**Background**

Survey firms, mines and land agencies map large sites from clearings without a runway. They need a VTOL fixed-wing survey drone that rises vertically, flies a photo grid on its wing and lands where it started. It is sold through dealers in surveying instruments, who train the crews and do the repairs.

**Goals**

- Carry 1 kg of payload, camera included. The usual camera measures 127 × 76 × 48 mm, with a lens 60 mm across and 33 mm long. It weighs 620 g, has a 1/4-20 socket and runs on 12 V.
- Cruise at about 20 m/s, with energy for 2.5 hours at a mean draw of 220 W from a 22.2 V supply.
- Hover for 3 minutes with full payload in air of 60 °C, and land in winds up to 8 m/s.
- One person rigs it with at most one hand tool, and changes battery and payload with none.
- All propulsion can be run up while the aircraft stands on flat, hard ground.
- A dealer can replace part of the landing gear or a complete rotor unit without gluing.

**Constraints**

- Span 2.5 m. Packed, no item exceeds 1.35 × 0.45 × 0.45 m.
- Take-off mass 7.4 kg with battery and the 620 g camera.
- Withstand 4 g in flight and a touchdown at 1 m/s, level and with the rotors carrying the weight.
- Outdoor use, IP54, −10 to 60 °C.
- 120 aircraft a year, at a manufacturing cost below €7,000 without camera.
- The maker is a small plastics and machining shop. It has no room for composite lay-up, and no dedicated tool may cost more than €3,000.

---

### What hover, cruise and touchdown demand

I size for 9.0 kg, because my mass estimate runs over the target: 8.3 kg with camera, plus 0.3 kg of cables and 0.4 kg to reach the full payload.

- **Hover:** 88 N over four rotors is 22 N each.
- **Cruise:** 88 N / (245 Pa × 0.47 m²) gives a lift coefficient of 0.76 at 20 m/s.
- **Pull-up at 4 g:** each wing panel lifts about 160 N.
- **Touchdown:** ½ × 9.0 kg × (1 m/s)² = 4.5 J.
- **Energy:** 220 W × 2.5 h = 550 Wh. A 22.2 V, 25 Ah pack holds 555 Wh and weighs 2.25 kg.

### Rising vertically, then flying on the wing

| Option | At the brief's limits | Result |
|---|---|---|
| Four fixed lift rotors and a pusher | The pusher's stator, magnets, controller and propeller add 254 g, but each propeller suits its job | Chosen |
| Lift rotors that tilt forward | 5 inch pitch × 8,200 rpm = 17 m/s, short of cruise; coarser blades cost hover power | Loses |
| Tail-sitter | Wing broadside to 8 m/s of wind: about 22 N, a quarter of the weight | Loses |
| Tail carried on the rotor booms | It must clear the rear discs, so each wing would pack over 620 mm deep | Loses to a V-tail on the fuselage |

The rotor axes stand 786 mm apart across the span and 664 mm apart lengthwise. Their middle lies at 32% of the mean chord, and the battery in the nose balances the tail about that point. Each rotor leans 6° outward. That costs 0.5% of lift and gives 2.3 N sideways on a 332 mm lever, or 0.76 N·m of yaw, more than the rotor's own reaction torque.

### Breaking 2.5 metres into a car load

Wings, arms and tail all come off. With its arms fitted a wing would be over 700 mm deep; without them it is 293 mm. The V-tail is 608 mm across, so it leaves the fuselage as one unit.

A carbon joiner, 13.9 mm outside and 10 mm inside, enters each wing spar by 96 mm. A 6 mm pin sets incidence and a draw latch holds the panel. At 4 g the joiner carries 160 N × 0.51 m = 82 N·m. Over 193 mm³ that is 425 MPa, before relief from the wing's own weight. This needs a static load test.

Each arm enters its boom by a 16 mm spigot, drawn in by an M22 × 1 collar. Wet or gloved fingers could slip on a smooth collar and leave it slack, so a straight knurl, 0.5 mm deep, gives them a hold. The key stands at a different quarter on each arm, so an arm fits upright only at its own place.

### A wing without moulded carbon

Moulded carbon would be lighter, but the shop can't lay it up. Printed nylon skins of 1.2 mm would weigh about 0.85 kg for the wing. Formed polycarbonate of 0.5 mm weighs about 0.42 kg and needs only simple patterns, which suits the tool limit and the cost aim.

Polycarbonate is soft in torsion: between root and boom the skin alone gives about 230 N·m/rad. One front rotor at full thrust twists the wing with 38 N × 0.33 m = 12.5 N·m. I therefore put a 24 × 22 mm carbon tube, wound at 45°, round the spar as far as the boom. An aluminium arm leads its torque to the incidence pin. The estimate is 660 N·m/rad, or 1.1° of twist, with flutter from about 50 m/s. Both are to be tested.

### Torque at each axis

| Axis | Needs | Has |
|---|---|---|
| Lift rotors | 196 W ideal at 57% efficiency = 344 W; at 6,400 rpm, 0.51 N·m | 0.52 N·m rated, 0.9 peak |
| Pusher | 80% of 220 W = 176 W; at 7,000 rpm, 0.24 N·m | 0.50 N·m rated |
| Ailerons, ±20° | About 0.10 N·m at 30 m/s | 0.2 N·m rated, 0.6 peak |
| Ruddervators, ±25° | About 0.06 N·m at 30 m/s | 0.2 N·m rated, 0.6 peak |
| Hatch, drawer and their bolts | Moved by hand | Friction hinge; sprung bolts |

The five motors drive directly, each on two 696 bearings. Servo arm and horn are both 13 mm long, so surfaces follow one to one. The lift controllers hang under their motors with fins in the rotor wash.

### Legs that spring, and a propeller near the ground

A foot gives 12 mm at 250 N, so three absorb 3 × 1.5 J = 4.5 J. The centre of mass lies nearer the front feet, so each of them stops about 3.7 kg: √(21,000 N/m × 3.7 kg) × 1 m/s = 280 N. The legs are 5 mm 7075-T6. At its screws the front bow has 280 N × 113 mm / 77 mm³ = 411 MPa against a yield of 503. The tail leg would have 250 N × 100 mm / 60.4 mm³ = 414 MPa, but is loaded less in a level landing. An inner bend radius of 40 mm keeps the outer strain at 5 / 85 = 5.9%.

The pusher axis stands 193 mm up. A 14 inch propeller has a radius of 178 mm and so clears the ground by 15 mm. It parks level for landing.

### Payload and battery by hand

The payload drawer rises on two acetal guides, and a sprung bolt at each end catches by 4 mm. At 4 g a 1.5 kg drawer weighs 59 N. The camera sits nearer the front, so that bolt carries about 36 N of its rated 300 N. Spring contacts connect the camera. The battery lies under a latched hatch, with two straps and an anti-spark plug.

### Materials and processes at 120 a year

| Pieces | Material | Process and what it asks |
|---|---|---|
| Fuselage halves, hatch, wing and tail skins | Polycarbonate | Thermoformed; open shapes, trimmed edges |
| Ribs, frames, pods, control surfaces, nose, centre section, tail deck | PA12 | Powder printed, no tools; hollows need powder exits |
| Wing and tail cores | Foam | Routed; slots save mass |
| Bulkheads and floors | Phenolic laminate | Routed flat |
| Legs | 7075-T6 | Laser-cut along the grain, edges dressed to remove heat cracks, bent |
| Motor plates, firewall, root arms | 6061-T6 | Laser-cut, drilled |
| Collars, sockets, spigots, tail post, leg bushes, motor bases and bells | 6061-T6 | Turned; collars knurled before boring, which spares their thin wall |
| Motor shafts | Stainless 303 | Turned, ground |
| Drawer guides | Acetal | Sawn bar, milled, tapped |

Carbon tubes, stators, magnets, propellers, controllers, servos, battery, latches and avionics are bought.

### Leads and hoses

Lift power passes a plug at each wing root, runs behind the spar, enters the boom through a slot and reaches the arm by its connector. Pusher and tail leads run inside the cone. Two short hoses join the pitot probe to its sensor.

### Building and servicing

Frames, nose and centre section are bonded into the left fuselage half, then the right half closes it. In each wing the ribs, tubes and cores go together before the skins. The drawer latches are bonded last, with the drawer held home, so that both bolts lie on their ledges. In service a leg comes off by two screws and a lift unit by its collar. The tail needs one M5 screw.

### Check against the brief

| Target | Verdict |
|---|---|
| 1 kg payload, given camera | Fits; flight at full payload to be tested |
| 20 m/s cruise | To be tested |
| 2.5 h at 220 W | Met only by a new, warm pack run empty: 555 Wh / 220 W = 2.52 h. Cold at −10 °C and ageing take more than the spare 1%; if the 2.5 hours must hold then too, the pack must be larger |
| 3 min hover at 60 °C | To be tested; almost no margin on rated torque. Most lithium-ion cells may not discharge above 60 °C, and 70 A heats them further, so the pack needs cells rated for it |
| Landing in 8 m/s wind | To be tested |
| One tool; none for battery and payload | Battery and payload met; rigging to be tested, with the collars tightened by hand on their knurl. A slack one could let an arm go in flight |
| Run-up on hard ground | Met, about 14 mm clear once the legs carry the weight |
| Leg and lift unit changed without glue | Met; the leg's screws take fresh thread lock |
| Span 2.5 m | Met, 2,500 mm |
| Packed size | Met; largest is the fuselage, 1,208 × 370 × 343 mm |
| 7.4 kg | **Missed**: about 8.6 kg with cables |
| 4 g | To be tested |
| 1 m/s touchdown | To be tested; the estimate leaves a factor of 1.2 on yield. Fatigue at the screw holes over many landings is still to be calculated |
| IP54, −10 to 60 °C | To be tested |
| €7,000 | Not costed; formed skins, untooled prints and bought tubes serve it |
| Tools up to €3,000 | Not costed; simple forming patterns serve it |

The excess mass is the price of plastics in place of moulded carbon. It also hurts endurance: 220 W at 55% drive efficiency leaves 6 N of thrust, which asks for a lift-to-drag ratio of 15. The drag has to be worked out before release; if the ratio falls short, the airframe must be cleaner or the battery larger. Even at 220 W, 3 minutes of hover and a fifth in reserve leave about 1.7 hours. A landing on one foot could bend a leg; if wind brings one, the legs must be wider. The nose may droop about 7 mm at 4 g, so the hatch bolt's engagement and the seals' squeeze need checking under load.

### 1.2 kg too heavy

A question to the buyer: may the aircraft take off at about 8.6 kg? If not, wings and fuselage must be bought as moulded carbon, and the data radio, which carbon would screen, needs an aerial outside; the mass this saves, the price of the moulds and the effect on the €7,000 have to be worked out first. I also ask whether the 2.5 hours must cover hover and reserve, or hold in the cold and with an aged pack; if so, the battery must grow, and the mass with it.

The model that follows has no moulded carbon and no larger battery. Its release waits for the buyer's answers, for the costing, for the sums and tests left open above, and for a test that a hand tightens the collars firmly.

design.py (build123d, millimetres) builds the pieces and their assembly, and ends with product, the parts list, where each made piece names the folder of its shop programs. Its other words: bodies: what moves as one, the first standing still; joins: how the copies of a body hold; joints: a tree, each at 0 in the pose drawn; after: joints that move first; holds_by: the pair that keeps a setting, or hand, or load; stops: copies that meet at the end of a range; loops: pins that close a linkage; cables: drawn only; order: each copy with the way it comes from, and how far; show: about six seconds of the product at work; comes_out: pulls right out; yearly: how many are made in a year; spec: the ratings, loads, sizes and flows of such a product; drives: what moves each axis; tools: tool points with their payload; balances: it walks, flies, swims or balances. Part 1 of 4:

FILE: design.py
"""VTOL fixed-wing survey drone: four lift rotors, a pusher, a V-tail and a payload drawer.

x runs along the left wing, y aft from the leading edge of the wing root, z up from the floor.
"""
import functools
import math
from bisect import bisect
from collections import namedtuple
from itertools import accumulate

from build123d import *


# ---- Walls and fits
BOND, BUTT = 0.1, 0.15  # glue line in a lap, and between two formed edges
SKIN = 0.5  # wing and tail skins
SHELL = 1  # fuselage halves and hatch
WALL = 1.2  # printed pieces
LAP, STEP, SEAL_T = 2.4, (2.3, 3.4), 2  # below the outside of the fuselage: the inner face of a lap, and both faces of the step under the hatch; the foam on that step
SEAM = 0.3  # gap between neighbouring panels
PLAY = 0.6  # gap round what opens
PILOT = {2.2: 1.75, 2.9: 2.3}  # holes for thread-forming screws

# ---- Fuselage. Rows: y, half width, keel, crown, how far the section is from round
HULL = [(-320, 44, 154.5, 235, 0.45), (-290, 55, 148.5, 247.5, 0.6), (-240, 67, 143.5, 262, 0.85), (-170, 78.5, 139.5, 276, 1), (-90, 84.5, 137.5, 284.5, 1), (0, 86, 137, 287, 1),
        (100, 84, 137.5, 284, 1), (200, 79, 139, 276, 1), (300, 72.5, 141, 266, 1), (400, 64.5, 144, 254.5, 0.8), (500, 56, 147.5, 243.5, 0.65), (600, 47.5, 151.5, 234, 0.45),
        (700, 38, 158, 226, 0.25), (810, 26, 167, 219, 0)]
NOSE = [(-364, 2, 193, 197, 0), (-363, 8, 187, 202.5, 0), (-360, 15.5, 179.5, 208.5, 0), (-353, 24.5, 170.5, 215.5, 0.1), (-343, 32, 163.5, 222.5, 0.25), (-332, 38.5, 158.5, 229, 0.35), HULL[0],
        (-305, 50, 151, 241.6, 0.53), HULL[1], (-275, 59.2, 146.6, 252.5, 0.68)]
HULL_DRAFT = 2
NOSE_Y, HATCH_Y, CENTRE_Y, TAIL_Y = -290, -25, 330, 803  # seams across the fuselage, and its end
LAP_LONG = 10
SILL_Z, CENTRE_R = 237, 20  # lower edge of hatch and centre section
BAY_Y, BAY_Z, NOTCH_R, BAY_PLAY = (-3, 213), 208, 12, 1  # payload bay, and the gap round its cover
BAY_SEAL, BAY_LAND, BAY_RIM = (4, 3), 1.2, 5.5  # width and thickness of the foam round the cover; how far behind the bay's edge it is bonded; the cover's flange
VENT_Y, VENT_Z, VENT_R = (12, 52), (214, 224), 4  # an inlet for cooling air in each flank, under the wing
FILTER, FILTER_X = (46, 14, 2), 82  # behind each inlet
OUTLET_R, OUTLET_HOLE = 26.5, 6.5  # the same felt ahead of the firewall; its hole grips the pusher's leads
DRAIN_D, DRAIN_X, DRAIN_Y = 2, 12, (-12, 222)
KEEL_W, SEAM_STRIP = 16, 0.3  # strips behind the seam of the fuselage halves; in the tail cone they are glass fibre, of this thickness
SADDLE_Y, SADDLE_Z = (560, 770), 200
FRAME_T, FLOOR_T = 2, 1.5
FRAME_Y = (BAY_Y[0] - BAY_LAND - FRAME_T, BAY_Y[1] + BAY_LAND, 390)  # front faces of the bulkheads, and the ring in the tail cone
FRAME_TOP, RAIL = SILL_Z - 13, (8, 2)  # top of the bulkheads; depth and thickness of the flange over the payload bay
CHEEK, CHEEK_Z = STEP[1] + WALL, (227, 264)  # depth and limits of the wall that carries the nose past each stub to the joiner
KNEE_T, KNEE_Y, KNEE_Z = 2, (-120, 2), (200, 258)  # each coaming ends in a knee, which laps on that wall and stiffens the flank down to the payload bay
COAMING_FLANGE = (15, 1.5)  # depth and thickness; it holds the sill out against the hatch's seal
FLOOR_Y, FLOOR_Z = (-268, FRAME_Y[0] - BOND), 164  # battery floor
BATTERY, BATTERY_Y, STRAP_Y, STRAP_W = (78, 195, 68), -190.5, (-232, -150), 20  # between its stops it sets the balance at 32% of the mean chord
STOP_Y, STOP = BATTERY_Y + BATTERY[1] / 2 + 0.5, (30, 12, 12)  # its rear stop
DECK, DECK_Y, DECK_Z = (124, 204), 105, 237  # avionics deck: size, middle, top face
DECK_SCREWS = [(x, y) for x in (-54, 54) for y in (12, 198)]
BOARD, BOARD_T, BOARD_Y, BOARD_LIFT = (88, 84), 1.6, 46, 3
BOARD_SCREWS = [(x, y) for x in (-40, 40) for y in (-38, 38)]
BOARD_PADS = {"battery": ((-16, -16), (-36, -26)), "left wing": ((37, 12), (37, 25)), "right wing": ((-37, 12), (-37, 25)), "pusher": ((-25, 35), (-12, 35))}  # plus and minus
BOARD_PLUGS = {"autopilot": (5, 37), "servos": (19, 11), "payload": (39, -6), "lamps": (39, -22)}
AUTOPILOT, AUTOPILOT_Y, PAD_T = (44, 54, 16), 124, 3
MODULE, MODULE_X, MODULE_Y = (34, 44, 11), 29, 180  # satellite receiver and data radio
REGULATOR, REGULATOR_AT = (16, 35, 10), (53.5, 35)  # for the servos
ANTENNAS, ANTENNA_D, ANTENNA_H = [(104, 284.5), (513, 243.5)], 23, 58  # y and z of their seats
PITOT_D, PITOT_Y, PITOT_Z, NIPPLE_X = 4, (-366, -284), 153, 2.5
SENSOR, SENSOR_Y = (24, 12, 9), -250  # airspeed
LATCH_Y, LATCH_Z, LATCH_SLOPE, LATCH_PLATE, LATCH_THROW = -253, 258.8, 15, (16, 36), 5  # slide latch of the hatch
HINGE_Z, HINGE_W, HINGE_LEAF, HINGE_T, HINGE_PIN, HINGE_SCREW = 286.3, 26, 11, 1.2, 2.2, (8, 7)
HATCH_OPEN = 160.3  # it lies back on the front antenna, far from the hinge
GUIDE, GUIDE_Z, GUIDE_HOLES, GUIDE_LEAD = (12, 8, 55), 145, (23, 46), 2  # drawer guides, their screws, and the chamfer that presses a bolt back
GUIDE_PLAY, GUIDE_FLARE = (0.2, 1.3), 3  # front and rear: the rear play takes up the scatter of the drawer's length
GRIP_Y, GRIP_W, GRIP_LIP, GRIP_Z = (136, 166), 48, 10, 156  # pocket for two fingers, under the drawer
SLAM_PLATE, SLAM_CASE, SLAM_Z = (18, 30, 1.5), (14, 26, 16), 139.5  # a slam latch at each end of the drawer; its slide lies in view underneath, and shows red until it has caught
BOLT, BOLT_DEEP, BOLT_REACH, BOLT_THROW, BOLT_CATCH = (8, 5), 10, 19.5, 6, 4  # its bolt: section, depth under the face, tip from the middle, travel, and how far it enters the guide
GUIDE_NOTCH, OVERTRAVEL = (4.5, 6), 0.6  # depth and height of a guide's notch; how far the drawer can be pushed on into its seal, so that both bolts are sure to catch
BATTERY_PLUG, BATTERY_PLUG_AT, SOCKET_FLANGE, SOCKET_SCREW = (34, 17, 22), (-50, 215), 2.5, 22  # size; x and z on the front bulkhead
ARMING, ARMING_FACING, ARMING_PANEL = (-19, -302.5, 156), (-0.3, -0.2, -1), 2  # sunk into the underside of the nose, ahead of the rotors
CAMERA, CAMERA_Y, CAMERA_Z, LENS_D, LENS_H, WINDOW_D = (127, 76, 48), 68, 180, 60, 33, 58
WINDOW_Z, TRIPOD_Z = 142, 28
CRADLE_SCREWS, CRADLE_Z = [(x, y) for x in (-48, 48) for y in (20, 122)], 160
PAYLOAD_PLUG_Y, SMALL_PLUG, PAYLOAD_GAP = 162, (18, 8, 9), 1  # the payload plug's spring contacts bridge the gap

# ---- Legs are leaf springs: width and length of the flat tab, places of its screws, angle of the bend
Leg = namedtuple("Leg", "wide tab screws bend")
BOW, TAIL_LEG = Leg(24, 23, (-15, 15), 58), Leg(20, 36, (8, 28), 71)
LEG_T, LEG_TIP, LEG_HOLE, FOOT_R, FOOT_LONG = 5, 10, 5.5, 4.5, 10
LEG_R = 8 * LEG_T  # inside the bends: 7075-T6 plate cracks in a tight one
BOW_Y, BOW_Z, TAIL_LEG_Y, TAIL_LEG_Z, TAIL_LEG_TILT = -82, 137, 626, 152.5, 3.5
LEG_BUSH, LEG_BUSH_TAPPED, LEG_BUSH_DRILLED = (12, 20), 11, 13

# ---- Wing and tail. A panel has its leading edge and chord at two stations; camber and thickness are shares of the chord
Panel = namedtuple("Panel", "x le chord camber thick")
WING = Panel((89, 1127), (0, 22.5), (242, 147.5), 0.03, 0.125)
TAIL = Panel((40, 290), (583, 630.5), (168.5, 125), 0, 0.12)
EDGE, SKIN_END = 0.7, 0.998  # half the thickness of a trailing edge; the share of the chord at which the skins are trimmed
WING_Z, INCIDENCE, TAIL_Z, DIHEDRAL = 260, 2, 191, 36
WING_TIP = [(1127, 22.5, 170), (1158, 25, 168), (1181, 32.5, 166.5), (1201, 45, 165), (1218, 62, 164), (1232, 84, 163), (1243, 118, 162), (1250, 150, 161)]  # x, leading and trailing edge
TAIL_TIP = [(290, 630.5, 755.5), (311, 638, 756), (334, 657, 757.5), (354, 682, 759.5), (369, 717, 762), (376, 752, 764)]
FAIRING = [(89, 0, 242, 1, 1), (84, -1.5, 245, 1, 1.15), (76, -7, 254, 1.03, 1.6), (66, -14, 272, 1.07, 1.9), (54, -18, 298, 1.1, 1.9), (32, -19, 316, 1.13, 1.9)]  # x, edges, height above and below
ROOT_X, TAIL_ROOT_X, RIB_LAP = 149, 58, 12  # where the skins begin
SPAR_D, SPAR_Y, SPAR_Z, SPAR_END = 16, 70, 5, 1114
# A tube with its fibres at 45 degrees lies round the spar from root to boom, and an arm leads its torque to the incidence pin. With these fittings the wing has 660 N m/rad:
# the booms see-saw at 14.5 Hz, well clear of the first bending at 8.3 Hz, and with 1% of damping flutter begins at 50 m/s.
TORQUE_D, TORQUE_BORE, TORQUE_END, TORQUE_SPIGOT = 24, 22, 382, 24
ROOT_ARM_Y, ROOT_ARM_T, ROOT_ARM_RIM, FORK_W, SPAR_BUSH = (54, 188), 3, 1.4, 19, 10
STRINGER, STRINGER_X = (6, 0.5), (416, 1111)  # stiffens the lower skin under the outer spar
JOINER_D, JOINER_LONG = 14, 370
TAIL_SPAR_D, TAIL_SPAR, TAIL_LEAD_Y = 8, ((24, 622), (288, 664)), 669
TAIL_LEAD_W, TAIL_LEAD_Z = 6, 2  # width and roof of the way for the servo's leads
PEG_D, PEG_Y, PEG_Z, PEG_LONG = 6, 180, 5, 30  # incidence pin
ROOT_PLUG, ROOT_PLUG_Y, ROOT_PLUG_Z = (34, 11, 12), 118, 7
GASKET, GASKET_SEAT = (3, 2), 1.4  # width and thickness of the foam round the root plug, and the depth of its seat
CHANNEL_Y, INNER_CHANNEL_Y, INNER_CHANNEL_W, CHANNEL_Z = 87.5, 91.5, 12, 9  # cable ways behind spar and torque tube, and their roof
POCKET_X, POCKET_Y, POCKET_W, POCKET_Z, TOGGLE_X = (73, 136), 41, 22, 10, 101  # draw latch
TOGGLE_HOLES, TOGGLE_REACH, CATCH_HOLES, TOGGLE_T = (-6.5, -17), 13.2, (6, 4.25), 0.8
LAMP_AT, LAMP_R, LAMP_HEADING, LAMP_Z = (1203, 42), 30, -55, 2.5
CORE_RIB, CORE_BAY, CORE_BRIDGE, CORE_CORNER, CORE_END = 4, 110, 900, 3.2, 0.96
CORE_SLOT, CORE_WEB, INNER_WEB = 10, 3, 3.5  # over a slot the skin buckles at a strain of 0.95%; it has 0.6% at 70 C and 4 g, and 0.45% parked at 90 C

# A control surface: its panel, its ends, the hinge line (x, y, z at each end), the radius of its nose there, the horn's station, the slope of the skin under the servo
Surface = namedtuple("Surface", "panel x hinge nose horn slope")
AILERON = Surface(WING, (672, 1030), ((672, 156, 3.6), (1030, 139, 3)), (5.6, 4.6), 868, 2.6)
RUDDER = Surface(TAIL, (61, 323), ((61, 720, 0), (323, 720, 0)), (3.7, 3.7), 165, 3.3)
HINGE_D, HINGE_BUSH, LUG, SKIN_LIP = 2, (3.5, 3), 9.5, 2.2
END_GAP = 2  # at each end of a surface: 0.8 for its growth from 20 to 60 C, the rest for the scatter of sintering
HORN_LUG, HORN_LUG_W, HORN_LUG_R, HORN_LUG_PLAY = 7, 4, 2.8, 0.3  # the middle hinge, so far outboard of the horn, alone holds a surface lengthwise
LINK, HORN_R, HORN_T, ROD_D, ROD_HOLE, ROD_BEND, ROD_ENDS = 46, 13, 2, 1.5, 1.55, 2.25, (-4.5, 3.35)  # equal arms: the surface follows the servo one to one
SERVO, SERVO_GAP, SERVO_AXIS = (30, 10, 35), 4, 7.5
SERVO_PLUG, SERVO_PLUG_AT = (8, 4.5, 8), (-45.5, -39, 2.75)  # it lies beside the servo, under the cover
COVER_X, COVER_Y, COVER_Z, COVER_T = (-54, 9), (-63, -14), -5.3, 0.9
HOOD_R, HOOD_LONG, WIPER_T, WIPER_SLIT = 6, 24, 3, 0.4  # inside of the hood over a servo's arm; the foam that shuts its mouth round the pushrod
COVER_SCREWS = [(x, y) for x in (-49.5, -11.5) for y in (-58.5, -18.5)]
POST_Y, POST_Z, POST_D, POST_THREAD, POST_GROOVE, POST_GROOVES = 614, (160, 216), 8, 14, (6.8, 2), (204, 210)
TAIL_PINS, TAIL_PIN_D, TAIL_PLUG_Y = (574, 752), 4, 594

# ---- Booms, arms and drives
BOOM_X, BOOM_Z, BOOM_D, FAIRING_D, CANT = 393, 244, 18, 21, 6
ROTOR_Y, JOINT_Y = (-258, 406), (-27.5, 265)  # front and rear: motor axes, and the faces of the arm joints
BOOM_NOTCH_Y, BOOM_HOLE_Y, RIB_W = 180, 102, 40
BOOM_BLENDS = [[(4.5, 19, 253.5), (9, 20, 257.5), (18, 20, 260)], [(184, 4, 261.5), (195, 13, 262), (208, 18, 260.5), (221, 20, 257.5), (233, 19, 254)]]  # into leading and trailing edge: y, width, crest
COLLAR_D, COLLAR_Z, COLLAR_THREAD = 26, (-31, 7), 22  # thread M22 x 1
SOCKET_LONG, SHANK, NOSE_D, NOSE_LONG, FLANGE, JOINT_BORE, KEY_D, KEY_Z, RING_Z = 21, 20, 16, 16, (20.5, 3), 12, 3, -2.5, -11
SOCKET_THREAD, COLLAR_NUT = (-6, -17), (-19, -2)  # where the two threads lie
ARM_PLUG, KEY_LONG, KEY_HOLE, RING_GROOVE = (11.8, 12), 6, 2.98, (14.4, 1.5)
COLLAR_GROOVE, COLLAR_RING_Z = (19.6, 1.4), 5
KNURL = (51, 0.7)  # straight knurl of pitch 1.6 on the collar: number of grooves, and width of their flanks, which makes them 0.5 deep
SPIGOT_SHANK, STUD_D, STUD_Z, BOOM_STUD_Z, POD_KEY = 28, 2, 26, -36, (3, 4)  # grooved pins clock the spigot to its arm and the socket to boom and rib; a key clocks the pod
BOOM_SLOT = (10, 30)
POD = [(-20, 26, 15, 2.6), (0, 30.5, 15.5, 2.9), (19, 26.5, 15, 2.7), (35, 16.5, 12.8, 2.3), (46, 11.6, 11, 2), (56, 10.2, 10.2, 2)]  # y, half width, half height, fullness
POD_NOSE = [(-45, 1.5, 2.5, 2), (-43.5, 6, 6.5, 2), (-39, 11.5, 10.5, 2.2), (-31, 19, 13.5, 2.4)]
POD_TAIL = [(-56, 1.5, 2.5, 2), (-54, 4.5, 6.5, 2), (-47, 10, 11, 2.2), (-35, 18, 14, 2.4)]
POD_SOCKET_Y, POD_SCREW, WELL_D = 33, 15.5, 56.5
SLEEVE = (4.5, 5)  # through the nylon round each screw of a motor plate and of the firewall, so that it clamps metal on metal
PLATE_T, PLATE_D, FIREWALL_D, PLATE_HOLE, LEAD_HOLE = 3, 53, 50, 13, 8
PLATE_SEAT = -PLATE_T - SLEEVE[1]
MOUNT_SCREWS = [(x, -10.5) for x in (-18.5, 18.5)]  # they hold the firewall, and are reached with the tail lifted off
AIR_R, AIR_ARC, AIR_ANGLES = (21.5, 25.6), 50, (0, 65, 130)  # the cooling air leaves past the rim of the firewall and through the motor
LIFT_ESC, PUSHER_ESC, PUSHER_ESC_Y = (20, 34, 11.5), (30, 52, 17), 710
ESC_LID, ESC_SCREW = (36, 66, 1.5), 30  # flange of the pusher's controller
# A lift controller stands off its motor's plate on insulating spacers, and its fins reach out under the pod; the rotor's wash passes down through the plate and out between them.
# After three minutes of hover in air of 60 C it has about 85 C.
ESC_GAP, ESC_FINS, ESC_EAR, ESC_EARS = 3, 6, (6.4, 2), [(7.5, 20.3), (-7.5, -20.3)]
Motor = namedtuple("Motor", "d stack base circle screw vent lead teeth tooth poles")  # bell, stator height, base, its screw circle and thread, vent holes, where the leads pass, wound teeth and their width, magnets
LIFT, PUSHER = Motor(54, 15, 32, 25, 3, 12, 20.2, 24, 2.7, 28), Motor(46, 22, 40, 30, 4, 8, 14.5, 18, 3.6, 24)
BASE_T, TUBE_D, HUB_D, HUB_T, SHAFT_D, BEARING, CLIP_T, PROP_PILOT, PROP_SCREWS = 5, 18, 18, 5.5, 6, (15, 5), 0.7, 4, 12
SHAFT_HEAD, SHAFT_PRESS = 7, 0.03
PUSHER_Y, PUSHER_Z, PUSHER_ANGLE, ROTOR_ANGLES = 778, 193, 10, (0, 0, 1.5, 2)
BLADE = [(9, 16, 0, 0, 6), (38, 14, 0, 0, 5), (47, 25, -2, 19, 4), (58, 38, -6, 20, 4), (76, 34, -4.5, 16, 3.4), (108, 27, -3, 11.5, 2.6), (148, 18.5, -1, 8.5, 1.8), (188, 11, 0, 7, 1.2), (192, 8, 0, 7, 1)]  # radius, chord, lead, pitch angle, thickness
LIFT_PROP_D, PROP_HUB, SPINNER = 384, (26, 7), (34, 20)
PUSHER_PROP_D = 356


# ======== Places
def spot(at, z, x=None):
    """A place with its z axis along z."""
    return Location(Plane(origin=at, x_dir=x, z_dir=z))


def across(place, turn=-1):
    """The place on the right side, for the mirrored piece."""
    p = Plane(place)
    flip = lambda v: Vector(-v.X, v.Y, v.Z)
    return spot(flip(p.origin), flip(p.z_dir), flip(p.x_dir) * turn)


def both(*places):
    """Left, then right, for a piece that is the same on both sides."""
    return [*places, *(across(p, 1) for p in places)]


def point(place, *at):
    return (place * Pos(*at)).position


def way(place, *along):
    return point(place, *along) - place.position


def between(a, b, t):
    return a + (b - a) * t


def hinge_point(s, x):
    return between(Vector(s.hinge[0]), Vector(s.hinge[1]), (x - s.x[0]) / (s.x[1] - s.x[0]))


def hinge_place(s, x):
    """On the hinge line at station x: x along the hinge, y aft."""
    along = (Vector(s.hinge[1]) - Vector(s.hinge[0])).normalized()
    return spot(hinge_point(s, x), along.cross(Vector(0, 0, 1).cross(along)), along)


def link_place(s):
    """At the horn, with y along the lower skin."""
    return hinge_place(s, s.horn) * Rot(s.slope, 0, 0)


def leg_root(leg):
    """In the middle of the strip, where it leaves its bend; x points to the foot."""
    return Pos(leg.tab, 0, -LEG_T - LEG_R) * Rot(0, leg.bend, 0) * Pos(0, 0, LEG_R + LEG_T / 2)


def leg_long(leg, place):
    """From the bend to the foot, which stands on the floor."""
    root = place * leg_root(leg)
    return (FOOT_R - root.position.Z) / way(root, 1, 0, 0).Z


def keel(y):
    """About how high the underside of the fuselage lies."""
    k = bisect([row[0] for row in HULL], y)
    return between(HULL[k - 1][2], HULL[k][2], (y - HULL[k - 1][0]) / (HULL[k][0] - HULL[k - 1][0]))


def motor_height(m):
    return m.stack + 15


UP, DOWN, AFT, AHEAD = (0, 0, 1), (0, 0, -1), (0, 1, 0), (0, -1, 0)
OVER = Rot(180, 0, 0)
WING_AT = Pos(0, 0, WING_Z) * Rot(-INCIDENCE, 0, 0)
IN_WING = WING_AT.inverse()
TAIL_AT = Pos(0, 0, TAIL_Z) * Rot(0, -DIHEDRAL, 0)
TAIL_SPAR_AT = spot((*TAIL_SPAR[0], 0), Vector(TAIL_SPAR[1]) - Vector(TAIL_SPAR[0]), UP)
TAIL_SPAR_LONG = round(math.dist(*TAIL_SPAR))
LINKS = [WING_AT * link_place(AILERON), TAIL_AT * link_place(RUDDER)]
ARMS = [Pos(side * BOOM_X, y, BOOM_Z) * Rot(0, side * CANT, 0) * Rot(0, 0, turn) for y, turn in zip(ROTOR_Y, (0, 180)) for side in (1, -1)]  # front left and right, rear left and right
REACH = [abs(a - b) for a, b in zip(ROTOR_Y, JOINT_Y)]
ARM_LONG = [reach - FLANGE[1] - POD_SOCKET_Y for reach in REACH]
JOINTS = [arm * spot((0, REACH[k // 2], 0), AHEAD, UP) for k, arm in enumerate(ARMS)]
PUSHER_AT = spot((0, PUSHER_Y, PUSHER_Z), AFT, (1, 0, 0))
MOTORS = [*((arm, LIFT) for arm in ARMS), (PUSHER_AT, PUSHER)]
SPINS = [*(arm * Rot(0, 0, angle) for arm, angle in zip(ARMS, ROTOR_ANGLES)), PUSHER_AT * Rot(0, 0, -PUSHER_ANGLE)]
SEATS = [spin * Pos(0, 0, motor_height(m)) for spin, (_, m) in zip(SPINS, MOTORS)]
KEYS = [joint * Rot(0, 0, 90 * k) for k, joint in enumerate(JOINTS)]  # each arm has its key at another quarter, so that it stands upright only at its own place
BOW_AT, TAIL_LEG_AT = Pos(0, BOW_Y, BOW_Z), Pos(0, TAIL_LEG_Y, TAIL_LEG_Z) * Rot(TAIL_LEG_TILT, 0, 0) * Rot(0, 0, 90)
LEG_SEATS = [place * Pos(x, 0, 0) for leg, place in ((BOW, BOW_AT), (TAIL_LEG, TAIL_LEG_AT)) for x in leg.screws]
FEET = [place * leg_root(leg) * Pos(leg_long(leg, place), 0, 0) for leg, place in ((BOW, BOW_AT), (BOW, BOW_AT * Rot(0, 0, 180)), (TAIL_LEG, TAIL_LEG_AT))]
BOOM_Y = (JOINT_Y[0] + SOCKET_LONG, JOINT_Y[1] - SOCKET_LONG)
BOOM_AT = spot((BOOM_X, BOOM_Y[0], BOOM_Z), AFT, UP)
CANTED_BOOM_AT = BOOM_AT * Rot(0, 0, CANT)
STUDS = [*(joint * spot((BOOM_D / 2, 0, STUD_Z), (1, 0, 0)) for joint in JOINTS), *(joint * spot(((BOND - FAIRING_D) / 2, 0, BOOM_STUD_Z), (-1, 0, 0)) for joint in JOINTS)]
TOGGLE_AT = Pos(TOGGLE_X, POCKET_Y, POCKET_Z) * Rot(0, 0, 180)
CATCH_AT = TOGGLE_AT * Pos(TOGGLE_REACH, 0, 0)
CATCH_SCREWS = [CATCH_AT * Pos(CATCH_HOLES[0], y, 0) for y in (-CATCH_HOLES[1], CATCH_HOLES[1])]
ROOT_PLUG_AT = spot((WING.x[0], ROOT_PLUG_Y, ROOT_PLUG_Z), (1, 0, 0), AFT)
LAMP_PLACE = Pos(*LAMP_AT, LAMP_Z) * Rot(0, 0, LAMP_HEADING) * spot((-LAMP_R - 0.2, 0, 0), (1, 0, 0), AFT)
LATCH_AT = Pos(0, LATCH_Y, LATCH_Z) * Rot(LATCH_SLOPE, 0, 0)
HINGE_AT = Pos(0, HATCH_Y, HINGE_Z)
ARMING_AT = spot(ARMING, ARMING_FACING)
PITOT_AT = spot((0, PITOT_Y[1], PITOT_Z), AFT, (1, 0, 0))
PUSHER_ESC_AT = Pos(0, PUSHER_ESC_Y, SADDLE_Z - BOND - ESC_LID[2])
GUIDES = [Pos(0, FRAME_Y[0] + FRAME_T, GUIDE_Z), Pos(0, FRAME_Y[1], GUIDE_Z) * Rot(0, 0, 180)]
SLAMS = [guide * spot((0, GUIDE[1] - BOLT_CATCH + BOLT_REACH, SLAM_Z - GUIDE_Z), DOWN, (-1, 0, 0)) for guide in GUIDES]  # z points out of the drawer, and y away from the guide
LEDGE_Z = SLAM_Z + BOLT_DEEP - GUIDE_Z  # the ledge that a bolt lies on
SPAR_AT = spot((0, SPAR_Y, SPAR_Z), (1, 0, 0), UP)
ROOT_ARM_AT = Location(Plane.YZ.offset(WING.x[0]))
HOOD_AT = spot((0, -LINK - HOOD_R, 1 - HORN_R), AFT)
LIFT_ESC_AT = Pos(0, 0, -PLATE_T - ESC_GAP)


# ======== Plain tools
def block(x, y, z):
    """A box between the limits x, y and z; one number means that far to each side."""
    x, y, z = (sorted(v) if isinstance(v, tuple) else (-v, v) for v in (x, y, z))
    return Solid.make_box(x[1] - x[0], y[1] - y[0], z[1] - z[0], Plane((x[0], y[0], z[0])))


def rod(d, z0, z1, place=Location()):
    """A cylinder on the z axis of a place."""
    return place * Solid.make_cylinder(d / 2, abs(z1 - z0), Plane((0, 0, min(z0, z1))))


def rounded(x, y, radius, z0, z1, place=Location()):
    """A prism with round corners, on the z axis of a place."""
    with BuildPart() as prism:
        with BuildSketch(Plane.XY.offset(z0)):
            with Locations((sum(x) / 2, sum(y) / 2)):
                RectangleRounded(x[1] - x[0], y[1] - y[0], radius)
        extrude(amount=z1 - z0)
    return place * prism.part


def slot(d, travel, z0, z1, place):
    """A hole on the z axis of a place, drawn out along its y."""
    with BuildPart() as prism:
        with BuildSketch(Plane.XY.offset(z0)):
            SlotCenterToCenter(travel, d, rotation=90)
        extrude(amount=z1 - z0)
    return place * prism.part


def zone(y, z, radius):
    """All across the fuselage between the limits y and z, with round corners."""
    return rounded(y, z, radius, -100, 100, Location(Plane.YZ))


def turned(*outline):
    """A half section (radius, z) to revolve about z."""
    with BuildSketch(Plane.XZ) as half:
        Polygon(*outline, align=None)
    return half.sketch


def join(*solids):
    for solid in solids:
        add(solid)


def cut(*solids):
    for solid in solids:
        add(solid, mode=Mode.SUBTRACT)


def keep(solid):
    add(solid, mode=Mode.INTERSECT)


def right(left):
    return mirror(left, Plane.YZ)


# ======== Lofted bodies
def quarter(wide, high, fullness, lean):
    """Seven points at even steps along a quarter of a full ellipse, from its flank to its pole."""
    fine = [(wide * (r := math.cos(t) ** (2 / fullness)), (high - math.copysign(lean * wide, high) * r) * math.sin(t) ** (2 / fullness)) for t in (math.pi / 2 * (k / 200) for k in range(200))] + [(0, high)]
    run = [0, *accumulate(math.dist(a, b) for a, b in zip(fine, fine[1:]))]
    steps = [(bisect(run, s := run[-1] * k / 6) - 1, s) for k in range(1, 6)]
    return [fine[0], *(tuple(between(a, b, (s - run[i]) / (run[i + 1] - run[i])) for a, b in zip(fine[i], fine[i + 1])) for i, s in steps), fine[-1]]


def section(y, wide, keel, mid, crown, below, above, lean=0.0):
    """The outline across y, as a left and a right curve."""
    half = quarter(wide, keel - mid, below, lean)[::-1] + quarter(wide, crown - mid, above, lean)[1:]
    ends = math.dist(half[0], half[1]), math.dist(half[-1], half[-2])
    return Wire([Edge.make_spline([(side * x, y, mid + z) for x, z in half], [(side * ends[0], 0, lean * ends[0]), (-side * ends[1], 0, lean * ends[1])], parameters=list(range(13)), scale=False) for side in (1, -1)])


def fuselage(rows, inset):
    sections = []
    for k, (y, *sizes, full) in enumerate(rows):
        a, b = rows[max(k - 1, 0)], rows[min(k + 1, len(rows) - 1)]
        wide, keel, crown = (v + sign * inset * math.hypot(1, (b[i] - a[i]) / (b[0] - a[0])) for i, v, sign in zip((1, 2, 3), sizes, (-1, 1, -1)))
        sections.append(section(y, wide, keel, between(sizes[1], sizes[2], 0.5 + 0.06 * full), crown, 2 + 0.8 * full, 2 + 0.35 * full, math.tan(math.radians(HULL_DRAFT))))
    return Solid.make_loft(sections)


@functools.cache
def hull(inset=0.0):
    """The fuselage from a little ahead of the nose seam to the tail, so far under its outside."""
    return fuselage(HULL, inset)


def foil_points(x, le, chord, panel, inset=0.0, start=0.0, end=1.0, heights=None):
    """Upper and lower curve of a four-digit section, from the front, so far under its outside."""
    def on(s, side):
        f = s * s
        half = 5 * panel.thick * (0.2969 * s - 0.126 * f - 0.3516 * f**2 + 0.2843 * f**3 - 0.1036 * f**4)
        high = panel.camber * (1 - ((f - 0.4) / (0.4 if f < 0.4 else 0.6)) ** 2) + side * half
        return Vector(x, le + f * chord, high * (heights[side < 0] * WING.chord[0] if heights else chord) + side * EDGE * f)

    def under(s, side):
        return on(s, side) - Vector(1, 0, 0).cross((on(s + 1e-5, side) - on(s, side)).normalized()) * side * inset

    return [[under(between(start**0.5, end**0.5, k / 10), side) for k in range(11)] for side in (1, -1)]


def foil_wire(*sizes, **cuts):
    upper, lower = foil_points(*sizes, **cuts)
    if (upper[0] - lower[0]).length < 0.01:
        return Wire([Edge.make_spline(upper[::-1] + lower[1:], parameters=list(range(21))), Edge.make_line(lower[-1], upper[-1])])
    steps = list(range(11))
    return Wire([Edge.make_spline(upper[::-1], parameters=steps), Edge.make_line(upper[0], lower[0]), Edge.make_spline(lower, parameters=steps), Edge.make_line(lower[-1], upper[-1])])


def station(panel, x):
    """Leading edge and chord at x."""
    t = (x - panel.x[0]) / (panel.x[1] - panel.x[0])
    return between(*panel.le, t), between(*panel.chord, t)


def foil(panel, x0, x1, inset=0.0, start=0.0, end=1.0):
    """A length of wing or tail, between two shares of its chord."""
    return Solid.make_loft([foil_wire(x, *station(panel, x), panel, inset, start, end) for x in (x0, x1)], ruled=True)


def rib_body(panel, x0, x1):
    """What the skins are bonded on."""
    return foil(panel, x0, x1, SKIN + BOND, 0, 0.95)


def room(panel, x0, x1, under_skin=True, end=0.8):
    """The hollow of a printed rib."""
    return foil(panel, x0, x1, 1 + (SKIN + BOND) * under_skin, 0.03, end)


def tip(panel, rows, inset=0.0):
    """A rounded tip, or the hollow in it. Where the chord runs out, some thickness stays."""
    shape = lambda chord: panel._replace(thick=max(panel.thick, 2.4 / chord))
    cuts = dict(inset=inset, start=0.07, end=0.84) if inset else {}
    return Solid.make_loft([foil_wire(x, le, te - le, shape(te - le), **cuts) for x, le, te in rows])


def fairing(inset=0.0):
    """The wing stubs and their blend into the fuselage, or the hollow in them."""
    rows = [(min(x, WING.x[0] - 1.5 * inset), *rest) for x, *rest in FAIRING]
    rows = rows + [(-x, *rest) for x, *rest in rows[::-1]]
    cuts = dict(inset=inset, start=0.03, end=0.88) if inset else {}
    return WING_AT * Solid.make_loft([foil_wire(x, le, te - le, WING, heights=heights, **cuts) for x, le, te, *heights in rows])


# ======== Fuselage
def shell_notches():
    """What is routed out of each fuselage half: hatch and centre section, payload bay, tail saddle."""
    return [((NOSE_Y - 60, CENTRE_Y), (SILL_Z, 330), CENTRE_R), (BAY_Y, (60, BAY_Z), NOTCH_R), (SADDLE_Y, (SADDLE_Z, SADDLE_Z + 90), NOTCH_R)]


def shell_holes():
    """Place and diameter of each drilled hole; z points into the fuselage."""
    return [*((place, LEG_BUSH[0] + 0.5) for place in LEG_SEATS[1:]), (spot((0, *ANTENNAS[1]), DOWN), ANTENNA_D - 2), (Pos(0, POST_Y, keel(POST_Y)), 13),
            *((Pos(DRAIN_X, y, keel(y)), DRAIN_D) for y in DRAIN_Y)]


def bay(grow):
    """The opening of the payload bay, so much larger all round."""
    return zone((BAY_Y[0] - grow, BAY_Y[1] + grow), (60, BAY_Z + grow), NOTCH_R + grow)


@functools.cache
def make_left_shell():
    with BuildPart() as shell:
        add(hull())
        keep(block((BUTT / 2, 100), (NOSE_Y, TAIL_Y), 300))
        cut(hull(SHELL), *(zone(*notch) for notch in shell_notches()), zone(VENT_Y, VENT_Z, VENT_R))
        cut(*(rod(d, -6, 9, place) for place, d in shell_holes()))
    return shell.part


def make_right_shell():
    return right(make_left_shell())


def make_nose_cone():
    pitot = spot((0, 0, PITOT_Z), AFT)
    with BuildPart() as nose:
        add(fuselage(NOSE, 0))
        keep(block(100, (-400, NOSE_Y - SEAM), 300))
        join(hull(SHELL + BOND) & block(100, (NOSE_Y - 3, NOSE_Y + LAP_LONG), (0, SILL_Z)))
        join(hull(STEP[0]) & block(100, (NOSE_Y - 2, NOSE_Y + 6), (SILL_Z - 1, 300)))  # the hatch laps over this
        cut(fuselage(NOSE[2:], WALL) & block(100, (-400, NOSE_Y - 3.5), 300))
        cut(hull(LAP) & block(100, (NOSE_Y - 5, NOSE_Y + 20), (0, SILL_Z - 3)), hull(STEP[1]) & block(100, (NOSE_Y - 5, NOSE_Y + 20), 300))
        join(block(30, (NOSE_Y - 1, BATTERY_Y - BATTERY[1] / 2), (100, FLOOR_Z + 14)) & hull(LAP - 0.6))  # stop for the battery
        with BuildPart():  # keeper for the hatch bolt
            add(LATCH_AT * block(9, (-42, -27), (-9, -7.2)))
            add(LATCH_AT * block(9, (-42, -34), (-9, 0)))
            keep(hull(STEP[0] + 0.4))
        join(rod(PITOT_D + 2.6, -312, NOSE_Y - SEAM, pitot), rod(PITOT_D + 2, NOSE_Y - 1, PITOT_Y[1], pitot), rod(19.4, -ARMING_PANEL, 9, ARMING_AT) & fuselage(NOSE[2:], 0.6))
        cut(rod(PITOT_D + 0.2, -340, -270, pitot), rod(17, 0, 12, ARMING_AT), rod(12.2, -9, 0, ARMING_AT), rod(17, -9, -ARMING_PANEL, ARMING_AT))  # panel hole for a 12 mm push button
    return nose.part


def latch_pocket(grow=0.0):
    return rounded((POCKET_X[0] - grow, POCKET_X[1] + grow), (POCKET_Y - POCKET_W / 2 - grow, POCKET_Y + POCKET_W / 2 + grow), 8 + grow, POCKET_Z - grow, 40)


def plug_pocket(size, grow, z0, z1, place):
    return place * block(size[0] / 2 + grow, size[1] / 2 + grow, (z0, z1))


def make_centre_section():
    """The top of the fuselage with both wing stubs; joiner, pins, plugs and latches meet here."""
    stub, (antenna_y, antenna_z) = WING.x[0], ANTENNAS[0]
    spar, peg = spot((0, SPAR_Y, SPAR_Z), (1, 0, 0)), spot((0, PEG_Y, PEG_Z), (1, 0, 0))
    outside = hull() + fairing()
    with BuildPart() as fittings:  # in the left stub
        join(rod(JOINER_D + 3.2, 0, stub - 0.5, spar), rod(PEG_D + 3.5, stub - 18, stub - 0.5, peg))
        join(block((56, stub - 0.5), (SPAR_Y - 1, SPAR_Y + 1), (-8.5, 21.8)))
        join(plug_pocket(ROOT_PLUG, 1.4, -ROOT_PLUG[2] - WALL, -0.5, ROOT_PLUG_AT), plug_pocket(ROOT_PLUG, GASKET[0] + 1, -2.5, -0.5, ROOT_PLUG_AT))
        join(latch_pocket(WALL) & block((0, stub - 0.5), 300, (0, 16)), *(rod(5.5, -6.5, -0.5, place) for place in CATCH_SCREWS))
        join(latch_pocket(WALL) & block((0, stub - 0.5), 300, 60) & IN_WING * fairing(0.5))
    with BuildPart() as seats:
        join(latch_pocket(), rod(JOINER_D + 0.2, -1, 95, spar), slot(PEG_D + 0.2, 0.8, stub - 16, 95, spot((0, PEG_Y, PEG_Z), (1, 0, 0), UP)))
        join(plug_pocket(ROOT_PLUG, BOND, -ROOT_PLUG[2], 5, ROOT_PLUG_AT), plug_pocket(ROOT_PLUG, -1.5, -30, 0, ROOT_PLUG_AT), plug_pocket(ROOT_PLUG, GASKET[0] + 0.2, -GASKET_SEAT, 5, ROOT_PLUG_AT))
        join(*(rod(PILOT[2.2], -8, 1, place) for place in CATCH_SCREWS))
    with BuildPart() as centre:
        add(outside)
        keep(zone((NOSE_Y, CENTRE_Y - SEAM), (SILL_Z + SEAM, 330), CENTRE_R - SEAM))
        keep(block(100, (HATCH_Y + PLAY / 2, 400), 400))
        join(hull(SHELL + BOND) & block(100, (HATCH_Y + 1, CENTRE_Y + LAP_LONG), (FRAME_TOP + BOND, 300)))
        join(hull(SHELL + BOND) & block(100, (FRAME_Y[0] + FRAME_T + BOND, FRAME_Y[1] - BOND), (BAY_Z - NOTCH_R / 2, FRAME_TOP + 1)))  # flanged rails along the payload bay
        join((hull(STEP[0]) & block(100, (HATCH_Y - 6, HATCH_Y + 2), (FRAME_TOP + BOND, 300))) - block(HINGE_W / 2 + 3, 100, (SILL_Z, 300)))  # the hatch laps over this
        cut(hull(LAP) & block(100, (HATCH_Y + 3, 400), (BAY_Z + BAY_LAND + RAIL[1], 400)), hull(CHEEK) & block(100, (-100, HATCH_Y + 4), 400), hull(RAIL[0]), bay(BAY_LAND))
        join((zone((VENT_Y[0] - 3, VENT_Y[1] + 3), (BAY_Z + BAY_LAND + 1, VENT_Z[1] + 3), 2) - block(FILTER_X, 300, 300)) & hull(LAP - 0.6))  # flat lands for the filters
        cut(zone(VENT_Y, VENT_Z, VENT_R))
        cut(hull(WALL) & zone((HATCH_Y + 4, CENTRE_Y - 4), (SILL_Z + 4, 330), CENTRE_R - 4), fairing(WALL))
        join((hull(SHELL + BOND) & block(100, (HATCH_Y + 2, SPAR_Y), CHEEK_Z)) - hull(CHEEK))  # the cheeks
        join(WING_AT * fittings.part, right(WING_AT * fittings.part))
        with BuildPart():  # posts for the avionics deck, pads for hinge and antenna
            join(*(rod(7, DECK_Z, 300, Pos(x, y)) for x, y in DECK_SCREWS))
            join(HINGE_AT * block(HINGE_W / 2 + 2, (PLAY / 2 + 0.1, HINGE_LEAF + 3), (-7, 5)), rod(ANTENNA_D - 3, antenna_z - 5, 300, Pos(0, antenna_y)))
            keep(hull(0.6) + fairing(0.6))
        join(rod(ANTENNA_D - 3, antenna_z - 3, antenna_z, Pos(0, antenna_y)))
        cut(WING_AT * seats.part, right(WING_AT * seats.part), rod(6.5, antenna_z - 8, 300, Pos(0, antenna_y)))  # SMA bulkhead hole
        cut(*(rod(PILOT[2.9], DECK_Z - 1, DECK_Z + 10, Pos(x, y)) for x, y in DECK_SCREWS))
        cut(HINGE_AT * block(HINGE_W / 2 + 0.3, HINGE_LEAF + 0.3, (0, 9)), *(rod(PILOT[2.2], -8, 1, HINGE_AT * Pos(x, HINGE_SCREW[1])) for x in (-HINGE_SCREW[0], HINGE_SCREW[0])))
    return centre.part

@functools.cache
def make_left_coaming():
    """Stiffens the edge of the hatch opening and sheds the rain; its knee hangs the nose on the centre section"""
    along, low, high, heel = (NOSE_Y + LAP_LONG + SEAM, HATCH_Y - 6 - SEAM), SILL_Z - 9, SILL_Z + 4, FRAME_Y[0] - PLAY
    (front, rear), (foot, top), (wide, thick) = KNEE_Y, KNEE_Z, COAMING_FLANGE
    with BuildPart() as coaming:
        with BuildSketch(Plane.YZ):
            Polygon((along[0], low), (front, low), (HATCH_Y, foot), (heel, foot), (heel, low), (rear, low), (rear, top), (HATCH_Y, top), (front, high), (along[0], high), align=None)
        extrude(amount=100)
        keep(hull(SHELL + BOND))
        cut(hull(CHEEK + BOND + KNEE_T), hull(STEP[1]) & block(100, (-400, front), 400), hull(LAP + 0.1) & block(100, (-400, front), (0, SILL_Z - 3)), hull(STEP[1]) & block(100, 400, (0, FRAME_TOP - 3)))
        join((hull(LAP - 0.6) & block((BATTERY[0] / 2 + 8, 100), (STRAP_Y[0] - STRAP_W, rear), (SILL_Z - 6, SILL_Z - 6 + thick))) - hull(wide))  # its flange
        cut(block(100, 400, (SILL_Z, 300)) - hull(STEP[0]), block(100, 400, (high, 300)) - hull(CHEEK + BOND))  # room for the seal and the hatch
        cut(block(100, (along[1], 100), (FRAME_TOP - SEAM, 300)) - hull(CHEEK + BOND))  # it lies inside the cheek
    return coaming.part


def make_right_coaming():
    return right(make_left_coaming())


def hatch_openings():
    """Limits x and y, seen from above, of the latch's window and the hinge's notch."""
    wide, long = LATCH_PLATE[0] / 2 + 0.6, LATCH_PLATE[1] / 2 + 0.4
    return [((-wide, wide), (LATCH_Y - long, LATCH_Y + long)), ((-HINGE_W / 2 - 0.8, HINGE_W / 2 + 0.8), (HATCH_Y - HINGE_LEAF - 0.8, HATCH_Y + 8))]


def make_hatch():
    with BuildPart() as hatch:
        add(hull())
        keep(block(100, (NOSE_Y + PLAY, HATCH_Y - PLAY / 2), (SILL_Z + SEAM, 300)))
        cut(hull(SHELL), *(rounded(x, y, 2, SILL_Z, 300) for x, y in hatch_openings()))
    return hatch.part


def make_hatch_spine():
    """Bonded under the hatch; it stiffens it and carries latch and hinge"""
    wide, long, rear = LATCH_PLATE[0] / 2, LATCH_PLATE[1] / 2, HATCH_Y - 8
    with BuildPart() as spine:
        add(block(wide + 5, (LATCH_Y, rear - 1), (SILL_Z, 300)) + block(100, (rear - 24, rear), (SILL_Z + 8, 300)))
        cut(hull(LAP))
        join(block(WALL, (LATCH_Y, rear), (SILL_Z, 300)) - hull(14), block(100, (rear - 6, rear - 3), (KNEE_Z[1] + 1, 300)) - hull(9))
        join(LATCH_AT * block(wide + 6, (-long - 4, long + 6), (-7, 3)), HINGE_AT * block(HINGE_W / 2 + 2, (-HINGE_LEAF - 14, -PLAY), (-7, 3)))
        keep(hull(SHELL + BOND))
        join(HINGE_AT * block(HINGE_W / 2 - 0.5, (-HINGE_LEAF + 0.5, -PLAY), (-6, 0)))
        cut(LATCH_AT * block(wide + 0.3, long + 0.3, (-1.5, 5)), LATCH_AT * block(wide - 2 + BOND, long - 2 + BOND, 20))
        cut(*(rod(PILOT[2.2], -8, 1, HINGE_AT * Pos(x, -HINGE_SCREW[1])) for x in (-HINGE_SCREW[0], HINGE_SCREW[0])))
    return spine.part


def make_hatch_seal():
    """Foam tape on the steps under the rim of the hatch and between the pads of its hinge, at its free thickness"""
    pad = HINGE_W / 2 + 2
    with BuildPart() as seal:
        add(block(100, (NOSE_Y + 1.5, HATCH_Y - 1.5), (SILL_Z + 0.8, 300)))
        cut(block(110, (NOSE_Y + 5.5, HATCH_Y - 5.5), (SILL_Z + 3.8, 310)), block(pad + 0.5, 100, 400))
        keep(hull(STEP[0] - SEAL_T))
        cut(hull(STEP[0]))
        join(HINGE_AT * (block(pad + 1, (-5.5, PLAY / 2), (-6, -1.5)) - block(pad - 0.4, (-9, -PLAY - 0.4), 9)))
    return seal.part


def inside(plane):
    """The outline of the room in the fuselage, in a plane."""
    return plane.to_local_coords(hull(SHELL + BOND).intersect(Face.make_rect(2500, 2500, plane)).faces()[0])


def upright(y):
    """The plane across the fuselage at y; its z points ahead."""
    return Plane.XZ.offset(-y)


def bulkhead(y, windows, holes):
    """A plate across the fuselage, drawn flat"""
    with BuildPart() as plate:
        with BuildSketch():
            add(inside(upright(y + FRAME_T)))
            Rectangle(400, 2 * FRAME_TOP, mode=Mode.INTERSECT)
            for x, z, wide, high, radius in windows:
                with Locations((x, z)):
                    RectangleRounded(wide, high, radius, mode=Mode.SUBTRACT)
            for x, z, d in holes:
                with Locations((x, z)):
                    Circle(d / 2, mode=Mode.SUBTRACT)
        extrude(amount=FRAME_T)
    return plate.part


def make_front_bulkhead():
    (x, z), (wide, high, _) = BATTERY_PLUG_AT, BATTERY_PLUG
    return bulkhead(FRAME_Y[0], [(-36, 180, 44, 36, 5), (47, 188, 32, 44, 5), (x, z + high / 2, wide + 0.4, 2 * high + 0.4, 3)],
                    [*((0, GUIDE_Z + at, 3.4) for at in GUIDE_HOLES), *((x + side * SOCKET_SCREW, z, 3.4) for side in (-1, 1))])


def make_rear_bulkhead():
    return bulkhead(FRAME_Y[1], [(-43, 191, 26, 44, 5), (32, 190, 40, 46, 5)], [(0, GUIDE_Z + z, 3.4) for z in GUIDE_HOLES])


def make_cone_frame():
    """A ring in the tail cone; it bridges the seam strips"""
    y = FRAME_Y[2]
    with BuildPart() as frame:
        add(block(80, (y - 5, y + 5), (100, 300)))
        cut(hull(LAP))
        join(block(80, (y - 0.8, y + 0.8), (100, 300)) - hull(10))
        keep(hull(SHELL + BOND))
        cut(block(KEEL_W / 2 + SEAM, (y - 6, y + 6), (100, 300)) - hull(SHELL + SEAM_STRIP + 2 * BOND))
    return frame.part


def seam_strip(y, z):
    """As it lies in the fuselage"""
    with BuildPart() as strip:
        add(block(KEEL_W / 2, y, z))
        keep(hull(SHELL + BOND))
        cut(hull(SHELL + BOND + SEAM_STRIP))
    return strip.part


def make_keel_strip():
    return seam_strip((FRAME_Y[1] + FRAME_T + SEAM, SADDLE_Y[0] - 8 - SEAM), (100, PUSHER_Z))


def make_spine_strip():
    return seam_strip((CENTRE_Y + LAP_LONG + SEAM, ANTENNAS[1][0] - 16 - SEAM), (PUSHER_Z, 300))


def make_battery_floor():
    with BuildPart() as floor:
        with BuildSketch():
            add(inside(Plane.XY.offset(FLOOR_Z - FLOOR_T)))
            with Locations((0, sum(FLOOR_Y) / 2)):
                Rectangle(400, FLOOR_Y[1] - FLOOR_Y[0], mode=Mode.INTERSECT)
            with Locations(*((side * (BATTERY[0] / 2 + 2), y) for side in (-1, 1) for y in STRAP_Y)):
                SlotOverall(STRAP_W + 5, 4, rotation=90, mode=Mode.SUBTRACT)
            for y, long in ((BATTERY_Y, 50), (-117, 26), (-42, 50)):
                with Locations((0, y)):
                    RectangleRounded(50, long, 6, mode=Mode.SUBTRACT)
            with Locations((0, STOP_Y + STOP[1] / 2)):
                RectangleRounded(STOP[0] + 4, STOP[1] + 0.4, 2, mode=Mode.SUBTRACT)
        extrude(amount=FLOOR_T)
    return floor.part


def make_avionics_deck():
    """The roof of the payload bay"""
    with BuildPart() as deck:
        with BuildSketch():
            with Locations((0, DECK_Y)):
                RectangleRounded(*DECK, 6)
            with Locations(*DECK_SCREWS, *((x, BOARD_Y + y) for x, y in BOARD_SCREWS)):
                Circle(3.4 / 2, mode=Mode.SUBTRACT)
            for x, y, wide, long in ((0, BOARD_Y, 66, 62), (-42, AUTOPILOT_Y, 26, 54), (42, AUTOPILOT_Y, 26, 54), (0, PAYLOAD_PLUG_Y, SMALL_PLUG[0] + 0.2, SMALL_PLUG[1] + 0.2)):
                with Locations((x, y)):
                    RectangleRounded(wide, long, min(6, long / 4), mode=Mode.SUBTRACT)
        extrude(amount=FLOOR_T)
    return deck.part


def leg_socket(place):
    return rod(LEG_BUSH[0] + 3.2, -2, LEG_BUSH[1] + 1.6, place)


def leg_seat(place):
    return rod(LEG_BUSH[0] + 2 * BOND, -5, LEG_BUSH[1], place)


def make_leg_frame():
    """Two ribs under the battery floor, on the strip that backs the keel. The rear one takes the front legs, and its tenon stops the battery"""
    top, (wide, long, high) = FLOOR_Z - FLOOR_T - BOND, STOP
    with BuildPart() as frame:
        add(block(KEEL_W / 2, (NOSE_Y + LAP_LONG + SEAM, FRAME_Y[0] - BOND), (100, top - 6)))
        join(block(80, (BOW_Y - 12, BOW_Y + 12), (100, top)), block(80, (BATTERY_Y - 4, BATTERY_Y + 4), (100, top)))
        cut(hull(LAP) & block(80, 400, (100, top - WALL)))
        join(*(block(80, (y - 1, y + 1), (100, top)) for y in (BOW_Y, BATTERY_Y)))
        join(*(block((side * KEEL_W / 2, side * (KEEL_W / 2 - WALL)), (BATTERY_Y, BOW_Y), (100, top)) for side in (-1, 1)))  # they lead the battery's weight to the legs
        cut(Pos(0, STRAP_Y[1], top) * block(KEEL_W, STRAP_W / 2 + 3, 3))
        for place in LEG_SEATS[:2]:
            join(leg_socket(place), rod(LEG_BUSH[0] - 2, LEG_BUSH[1], top - BOW_Z, place))
        keep(block(66, 400, (0, top)))
        keep(hull(SHELL + BOND))
        with BuildSketch(Plane.YZ):  # its face leans back, and leads the battery in
            with Locations((STOP_Y, FLOOR_Z)):
                Polygon((0, -2), (long, -2), (long, 0), (5, high), (2.5, high), (0, 5), align=None)
        extrude(amount=wide / 2, both=True)
        cut(*(leg_seat(place) for place in LEG_SEATS[:2]), rod(9, BATTERY_Y - 9, BOW_Y + 9, spot((0, 0, 150), AFT)))
    return frame.part


def leg(sizes, place):
    """A flat tab under z = 0, a bend, and a strip that tapers to the foot."""
    half, long = sizes.wide / 2, leg_long(sizes, place)
    with BuildPart() as strip:
        add(block((0, sizes.tab), half, (-LEG_T, 0)))
        revolve(strip.faces().sort_by(Axis.X)[-1], Axis((sizes.tab, 0, -LEG_T - LEG_R), AFT), sizes.bend)
        with BuildSketch(Plane(leg_root(sizes))):
            Polygon((0, -half), (long - FOOT_LONG, -LEG_TIP / 2), (long, -LEG_TIP / 2), (long, LEG_TIP / 2), (long - FOOT_LONG, LEG_TIP / 2), (0, half), align=None)
        extrude(amount=LEG_T / 2, both=True)
    return strip.part


def make_leg_bow():
    """Both front legs."""
    with BuildPart() as bow:
        add(leg(BOW, BOW_AT))
        mirror(about=Plane.YZ)
        cut(*(rod(LEG_HOLE, -LEG_T, 0, Pos(x, 0)) for x in BOW.screws))
    return bow.part


def make_tail_leg():
    with BuildPart() as strut:
        add(leg(TAIL_LEG, TAIL_LEG_AT))
        cut(*(rod(LEG_HOLE, -LEG_T, 0, Pos(x, 0)) for x in TAIL_LEG.screws))
    return strut.part


def make_leg_bush():
    """Bonded into its frame and tapped M5; it is blind, and keeps the water out"""
    r, long, tapped, drilled = LEG_BUSH[0] / 2, LEG_BUSH[1], LEG_BUSH_TAPPED, LEG_BUSH_DRILLED
    with BuildPart() as bush:
        revolve(turned((2.5, 0), (r, 0), (r, long - 0.5), (r - 0.5, long), (0, long), (0, drilled + 1.25), (2.1, drilled), (2.1, tapped), (2.5, tapped)), Axis.Z)
    return bush.part


def air_ways(z0, z1):
    """Three sectors about the pusher's axis."""
    with BuildPart() as sector:
        revolve(turned((AIR_R[0], z0), (AIR_R[1], z0), (AIR_R[1], z1), (AIR_R[0], z1)), Axis.Z, AIR_ARC)
    return [Rot(0, 0, angle) * sector.part for angle in AIR_ANGLES]


def make_tail_deck():
    """The frame in the tail cone: seat of the tail and of the pusher's controller, sockets of the tail leg, pad of the rear antenna and ring of the firewall"""
    (front, rear), (antenna_y, antenna_z) = SADDLE_Y, ANTENNAS[1]
    top, leg_y, plug, post = SADDLE_Z - BOND, LEG_SEATS[3].position.Y, Pos(0, TAIL_PLUG_Y), Pos(0, POST_Y)
    lid_screws = [PUSHER_ESC_AT * Pos(0, y) for y in (-ESC_SCREW, ESC_SCREW)]
    with BuildPart() as deck:
        add(block(80, (front - 8, PUSHER_Y + 3), (top - 9, top)))
        join(block(80, (front - 8, front - PLAY), (100, 260)), block(80, (rear + PLAY, PUSHER_Y + 3), (100, 260)), block(80, (TAIL_LEG_Y, leg_y + 10), (100, top - 1)))
        join(block(15, (antenna_y - 16, front - 1), (225, 260)), block(KEEL_W / 2, (front - 1, rear + 1), (100, 175)))
        cut(hull(LAP) & (block(80, (480, 800), (100, 270)) - block(80, (front - 2, rear + 2), (top - WALL, top + 1))))
        join(block(80, (front - 2, front - PLAY), (100, 260)), block(80, (rear + PLAY, PUSHER_Y + 3), (100, 260)), block(0.8, (POST_Y, leg_y + 6), (100, top - 1)), block(80, (leg_y - 1.4, leg_y), (100, 176)))
        join(rod(POST_D + 4, 100, top, post), rod(POST_D + 8, 100, POST_Z[0] + 4, post), *(leg_socket(place) for place in LEG_SEATS[2:]), rod(ANTENNA_D - 3, antenna_z - 5, 260, Pos(0, antenna_y)))
        join(plug_pocket(SMALL_PLUG, 1.4, top - SMALL_PLUG[2] - WALL, top, plug), plug_pocket(SMALL_PLUG, GASKET[0] + 1.4, top - GASKET_SEAT - WALL, top, plug), *(rod(TAIL_PIN_D + 4, top - 11.5, top, Pos(0, y)) for y in TAIL_PINS))
        join(plug_pocket(ESC_LID, 1.5, -WALL, 1, PUSHER_ESC_AT), *(rod(5.5, -7, 0, place) for place in lid_screws))
        keep(hull(SHELL + BOND))
        join(rod(ANTENNA_D - 3, antenna_z - 4, antenna_z, Pos(0, antenna_y)), block(20, (front + NOTCH_R, rear - NOTCH_R), (top - 0.5, SADDLE_Z)))
        cut(rod(6.5, antenna_z - 8, 260, Pos(0, antenna_y)), rounded((-30, 30), (162, 188), 10, -front - 3, -front + 4, Location(Plane.XZ)))
        cut(rod(FIREWALL_D + 0.2, -PLATE_T, 10, PUSHER_AT), rod(FIREWALL_D - 6, rear + PLAY + WALL - PUSHER_Y, 0, PUSHER_AT), rod(FIREWALL_D - 6, -9, 0, PUSHER_AT) & block(80, 900, (100, top - WALL)))
        cut(*(PUSHER_AT * sector for sector in air_ways(-9, 10)))
        join(*(rod(7.5, PLATE_SEAT, -PLATE_T, PUSHER_AT * Pos(at)) for at in MOUNT_SCREWS))
        cut(*(rod(SLEEVE[0] + BOND, PLATE_SEAT - 1, 0, PUSHER_AT * Pos(at)) for at in MOUNT_SCREWS))
        cut(*(leg_seat(place) for place in LEG_SEATS[2:]), rod(POST_D + 0.4, 100, 210, post), rod(POST_D + 0.8, POST_Z[0] + 4, 210, post), rod(12.6, 100, POST_Z[0], post))
        cut(plug_pocket(SMALL_PLUG, BOND, SADDLE_Z - SMALL_PLUG[2], 210, plug), plug_pocket(SMALL_PLUG, -1.2, 180, 210, plug), plug_pocket(SMALL_PLUG, GASKET[0] + 0.2, SADDLE_Z - GASKET_SEAT, 210, plug))
        cut(rod(TAIL_PIN_D + 0.2, top - 10, 210, Pos(0, TAIL_PINS[0])), slot(TAIL_PIN_D + 0.2, 1, top - 10, 210, Pos(0, TAIL_PINS[1])))
        cut(plug_pocket(ESC_LID, 0.3, 0, 9, PUSHER_ESC_AT), plug_pocket(PUSHER_ESC, 0.3, -9, 9, PUSHER_ESC_AT), *(rod(PILOT[2.2], -5.8, 1, place) for place in lid_screws))
    return deck.part


def make_outlet_filter():
    """Bonded over the ring of the firewall, and along the deck above it"""
    with BuildPart() as felt:
        with BuildSketch():
            Circle(OUTLET_R)
            with Locations((0, PUSHER_Z - SADDLE_Z + WALL + 2 * BOND)):
                Rectangle(2 * OUTLET_R, 2 * OUTLET_R, align=(Align.CENTER, Align.MIN), mode=Mode.INTERSECT)
            with Locations((-PUSHER.lead, 0)):
                Circle(OUTLET_HOLE / 2, mode=Mode.SUBTRACT)
        extrude(amount=FILTER[2])
    return felt.part


# ======== Payload drawer
def channel(play, wall):
    """The room for a guide, or with a wall the body round it; its mouth is flared"""
    mouth = BAY_Z - GUIDE_Z
    with BuildPart() as body:
        for z, flare in ((-OVERTRAVEL - 30 * wall, 0), (mouth - 14, 0), (mouth, GUIDE_FLARE)):
            with BuildSketch(Plane.XY.offset(z)):
                Rectangle(GUIDE[0] + 2 * (0.3 + wall + flare), 2 * (GUIDE[1] + play + wall + flare))
        loft(ruled=True)
    return body.part
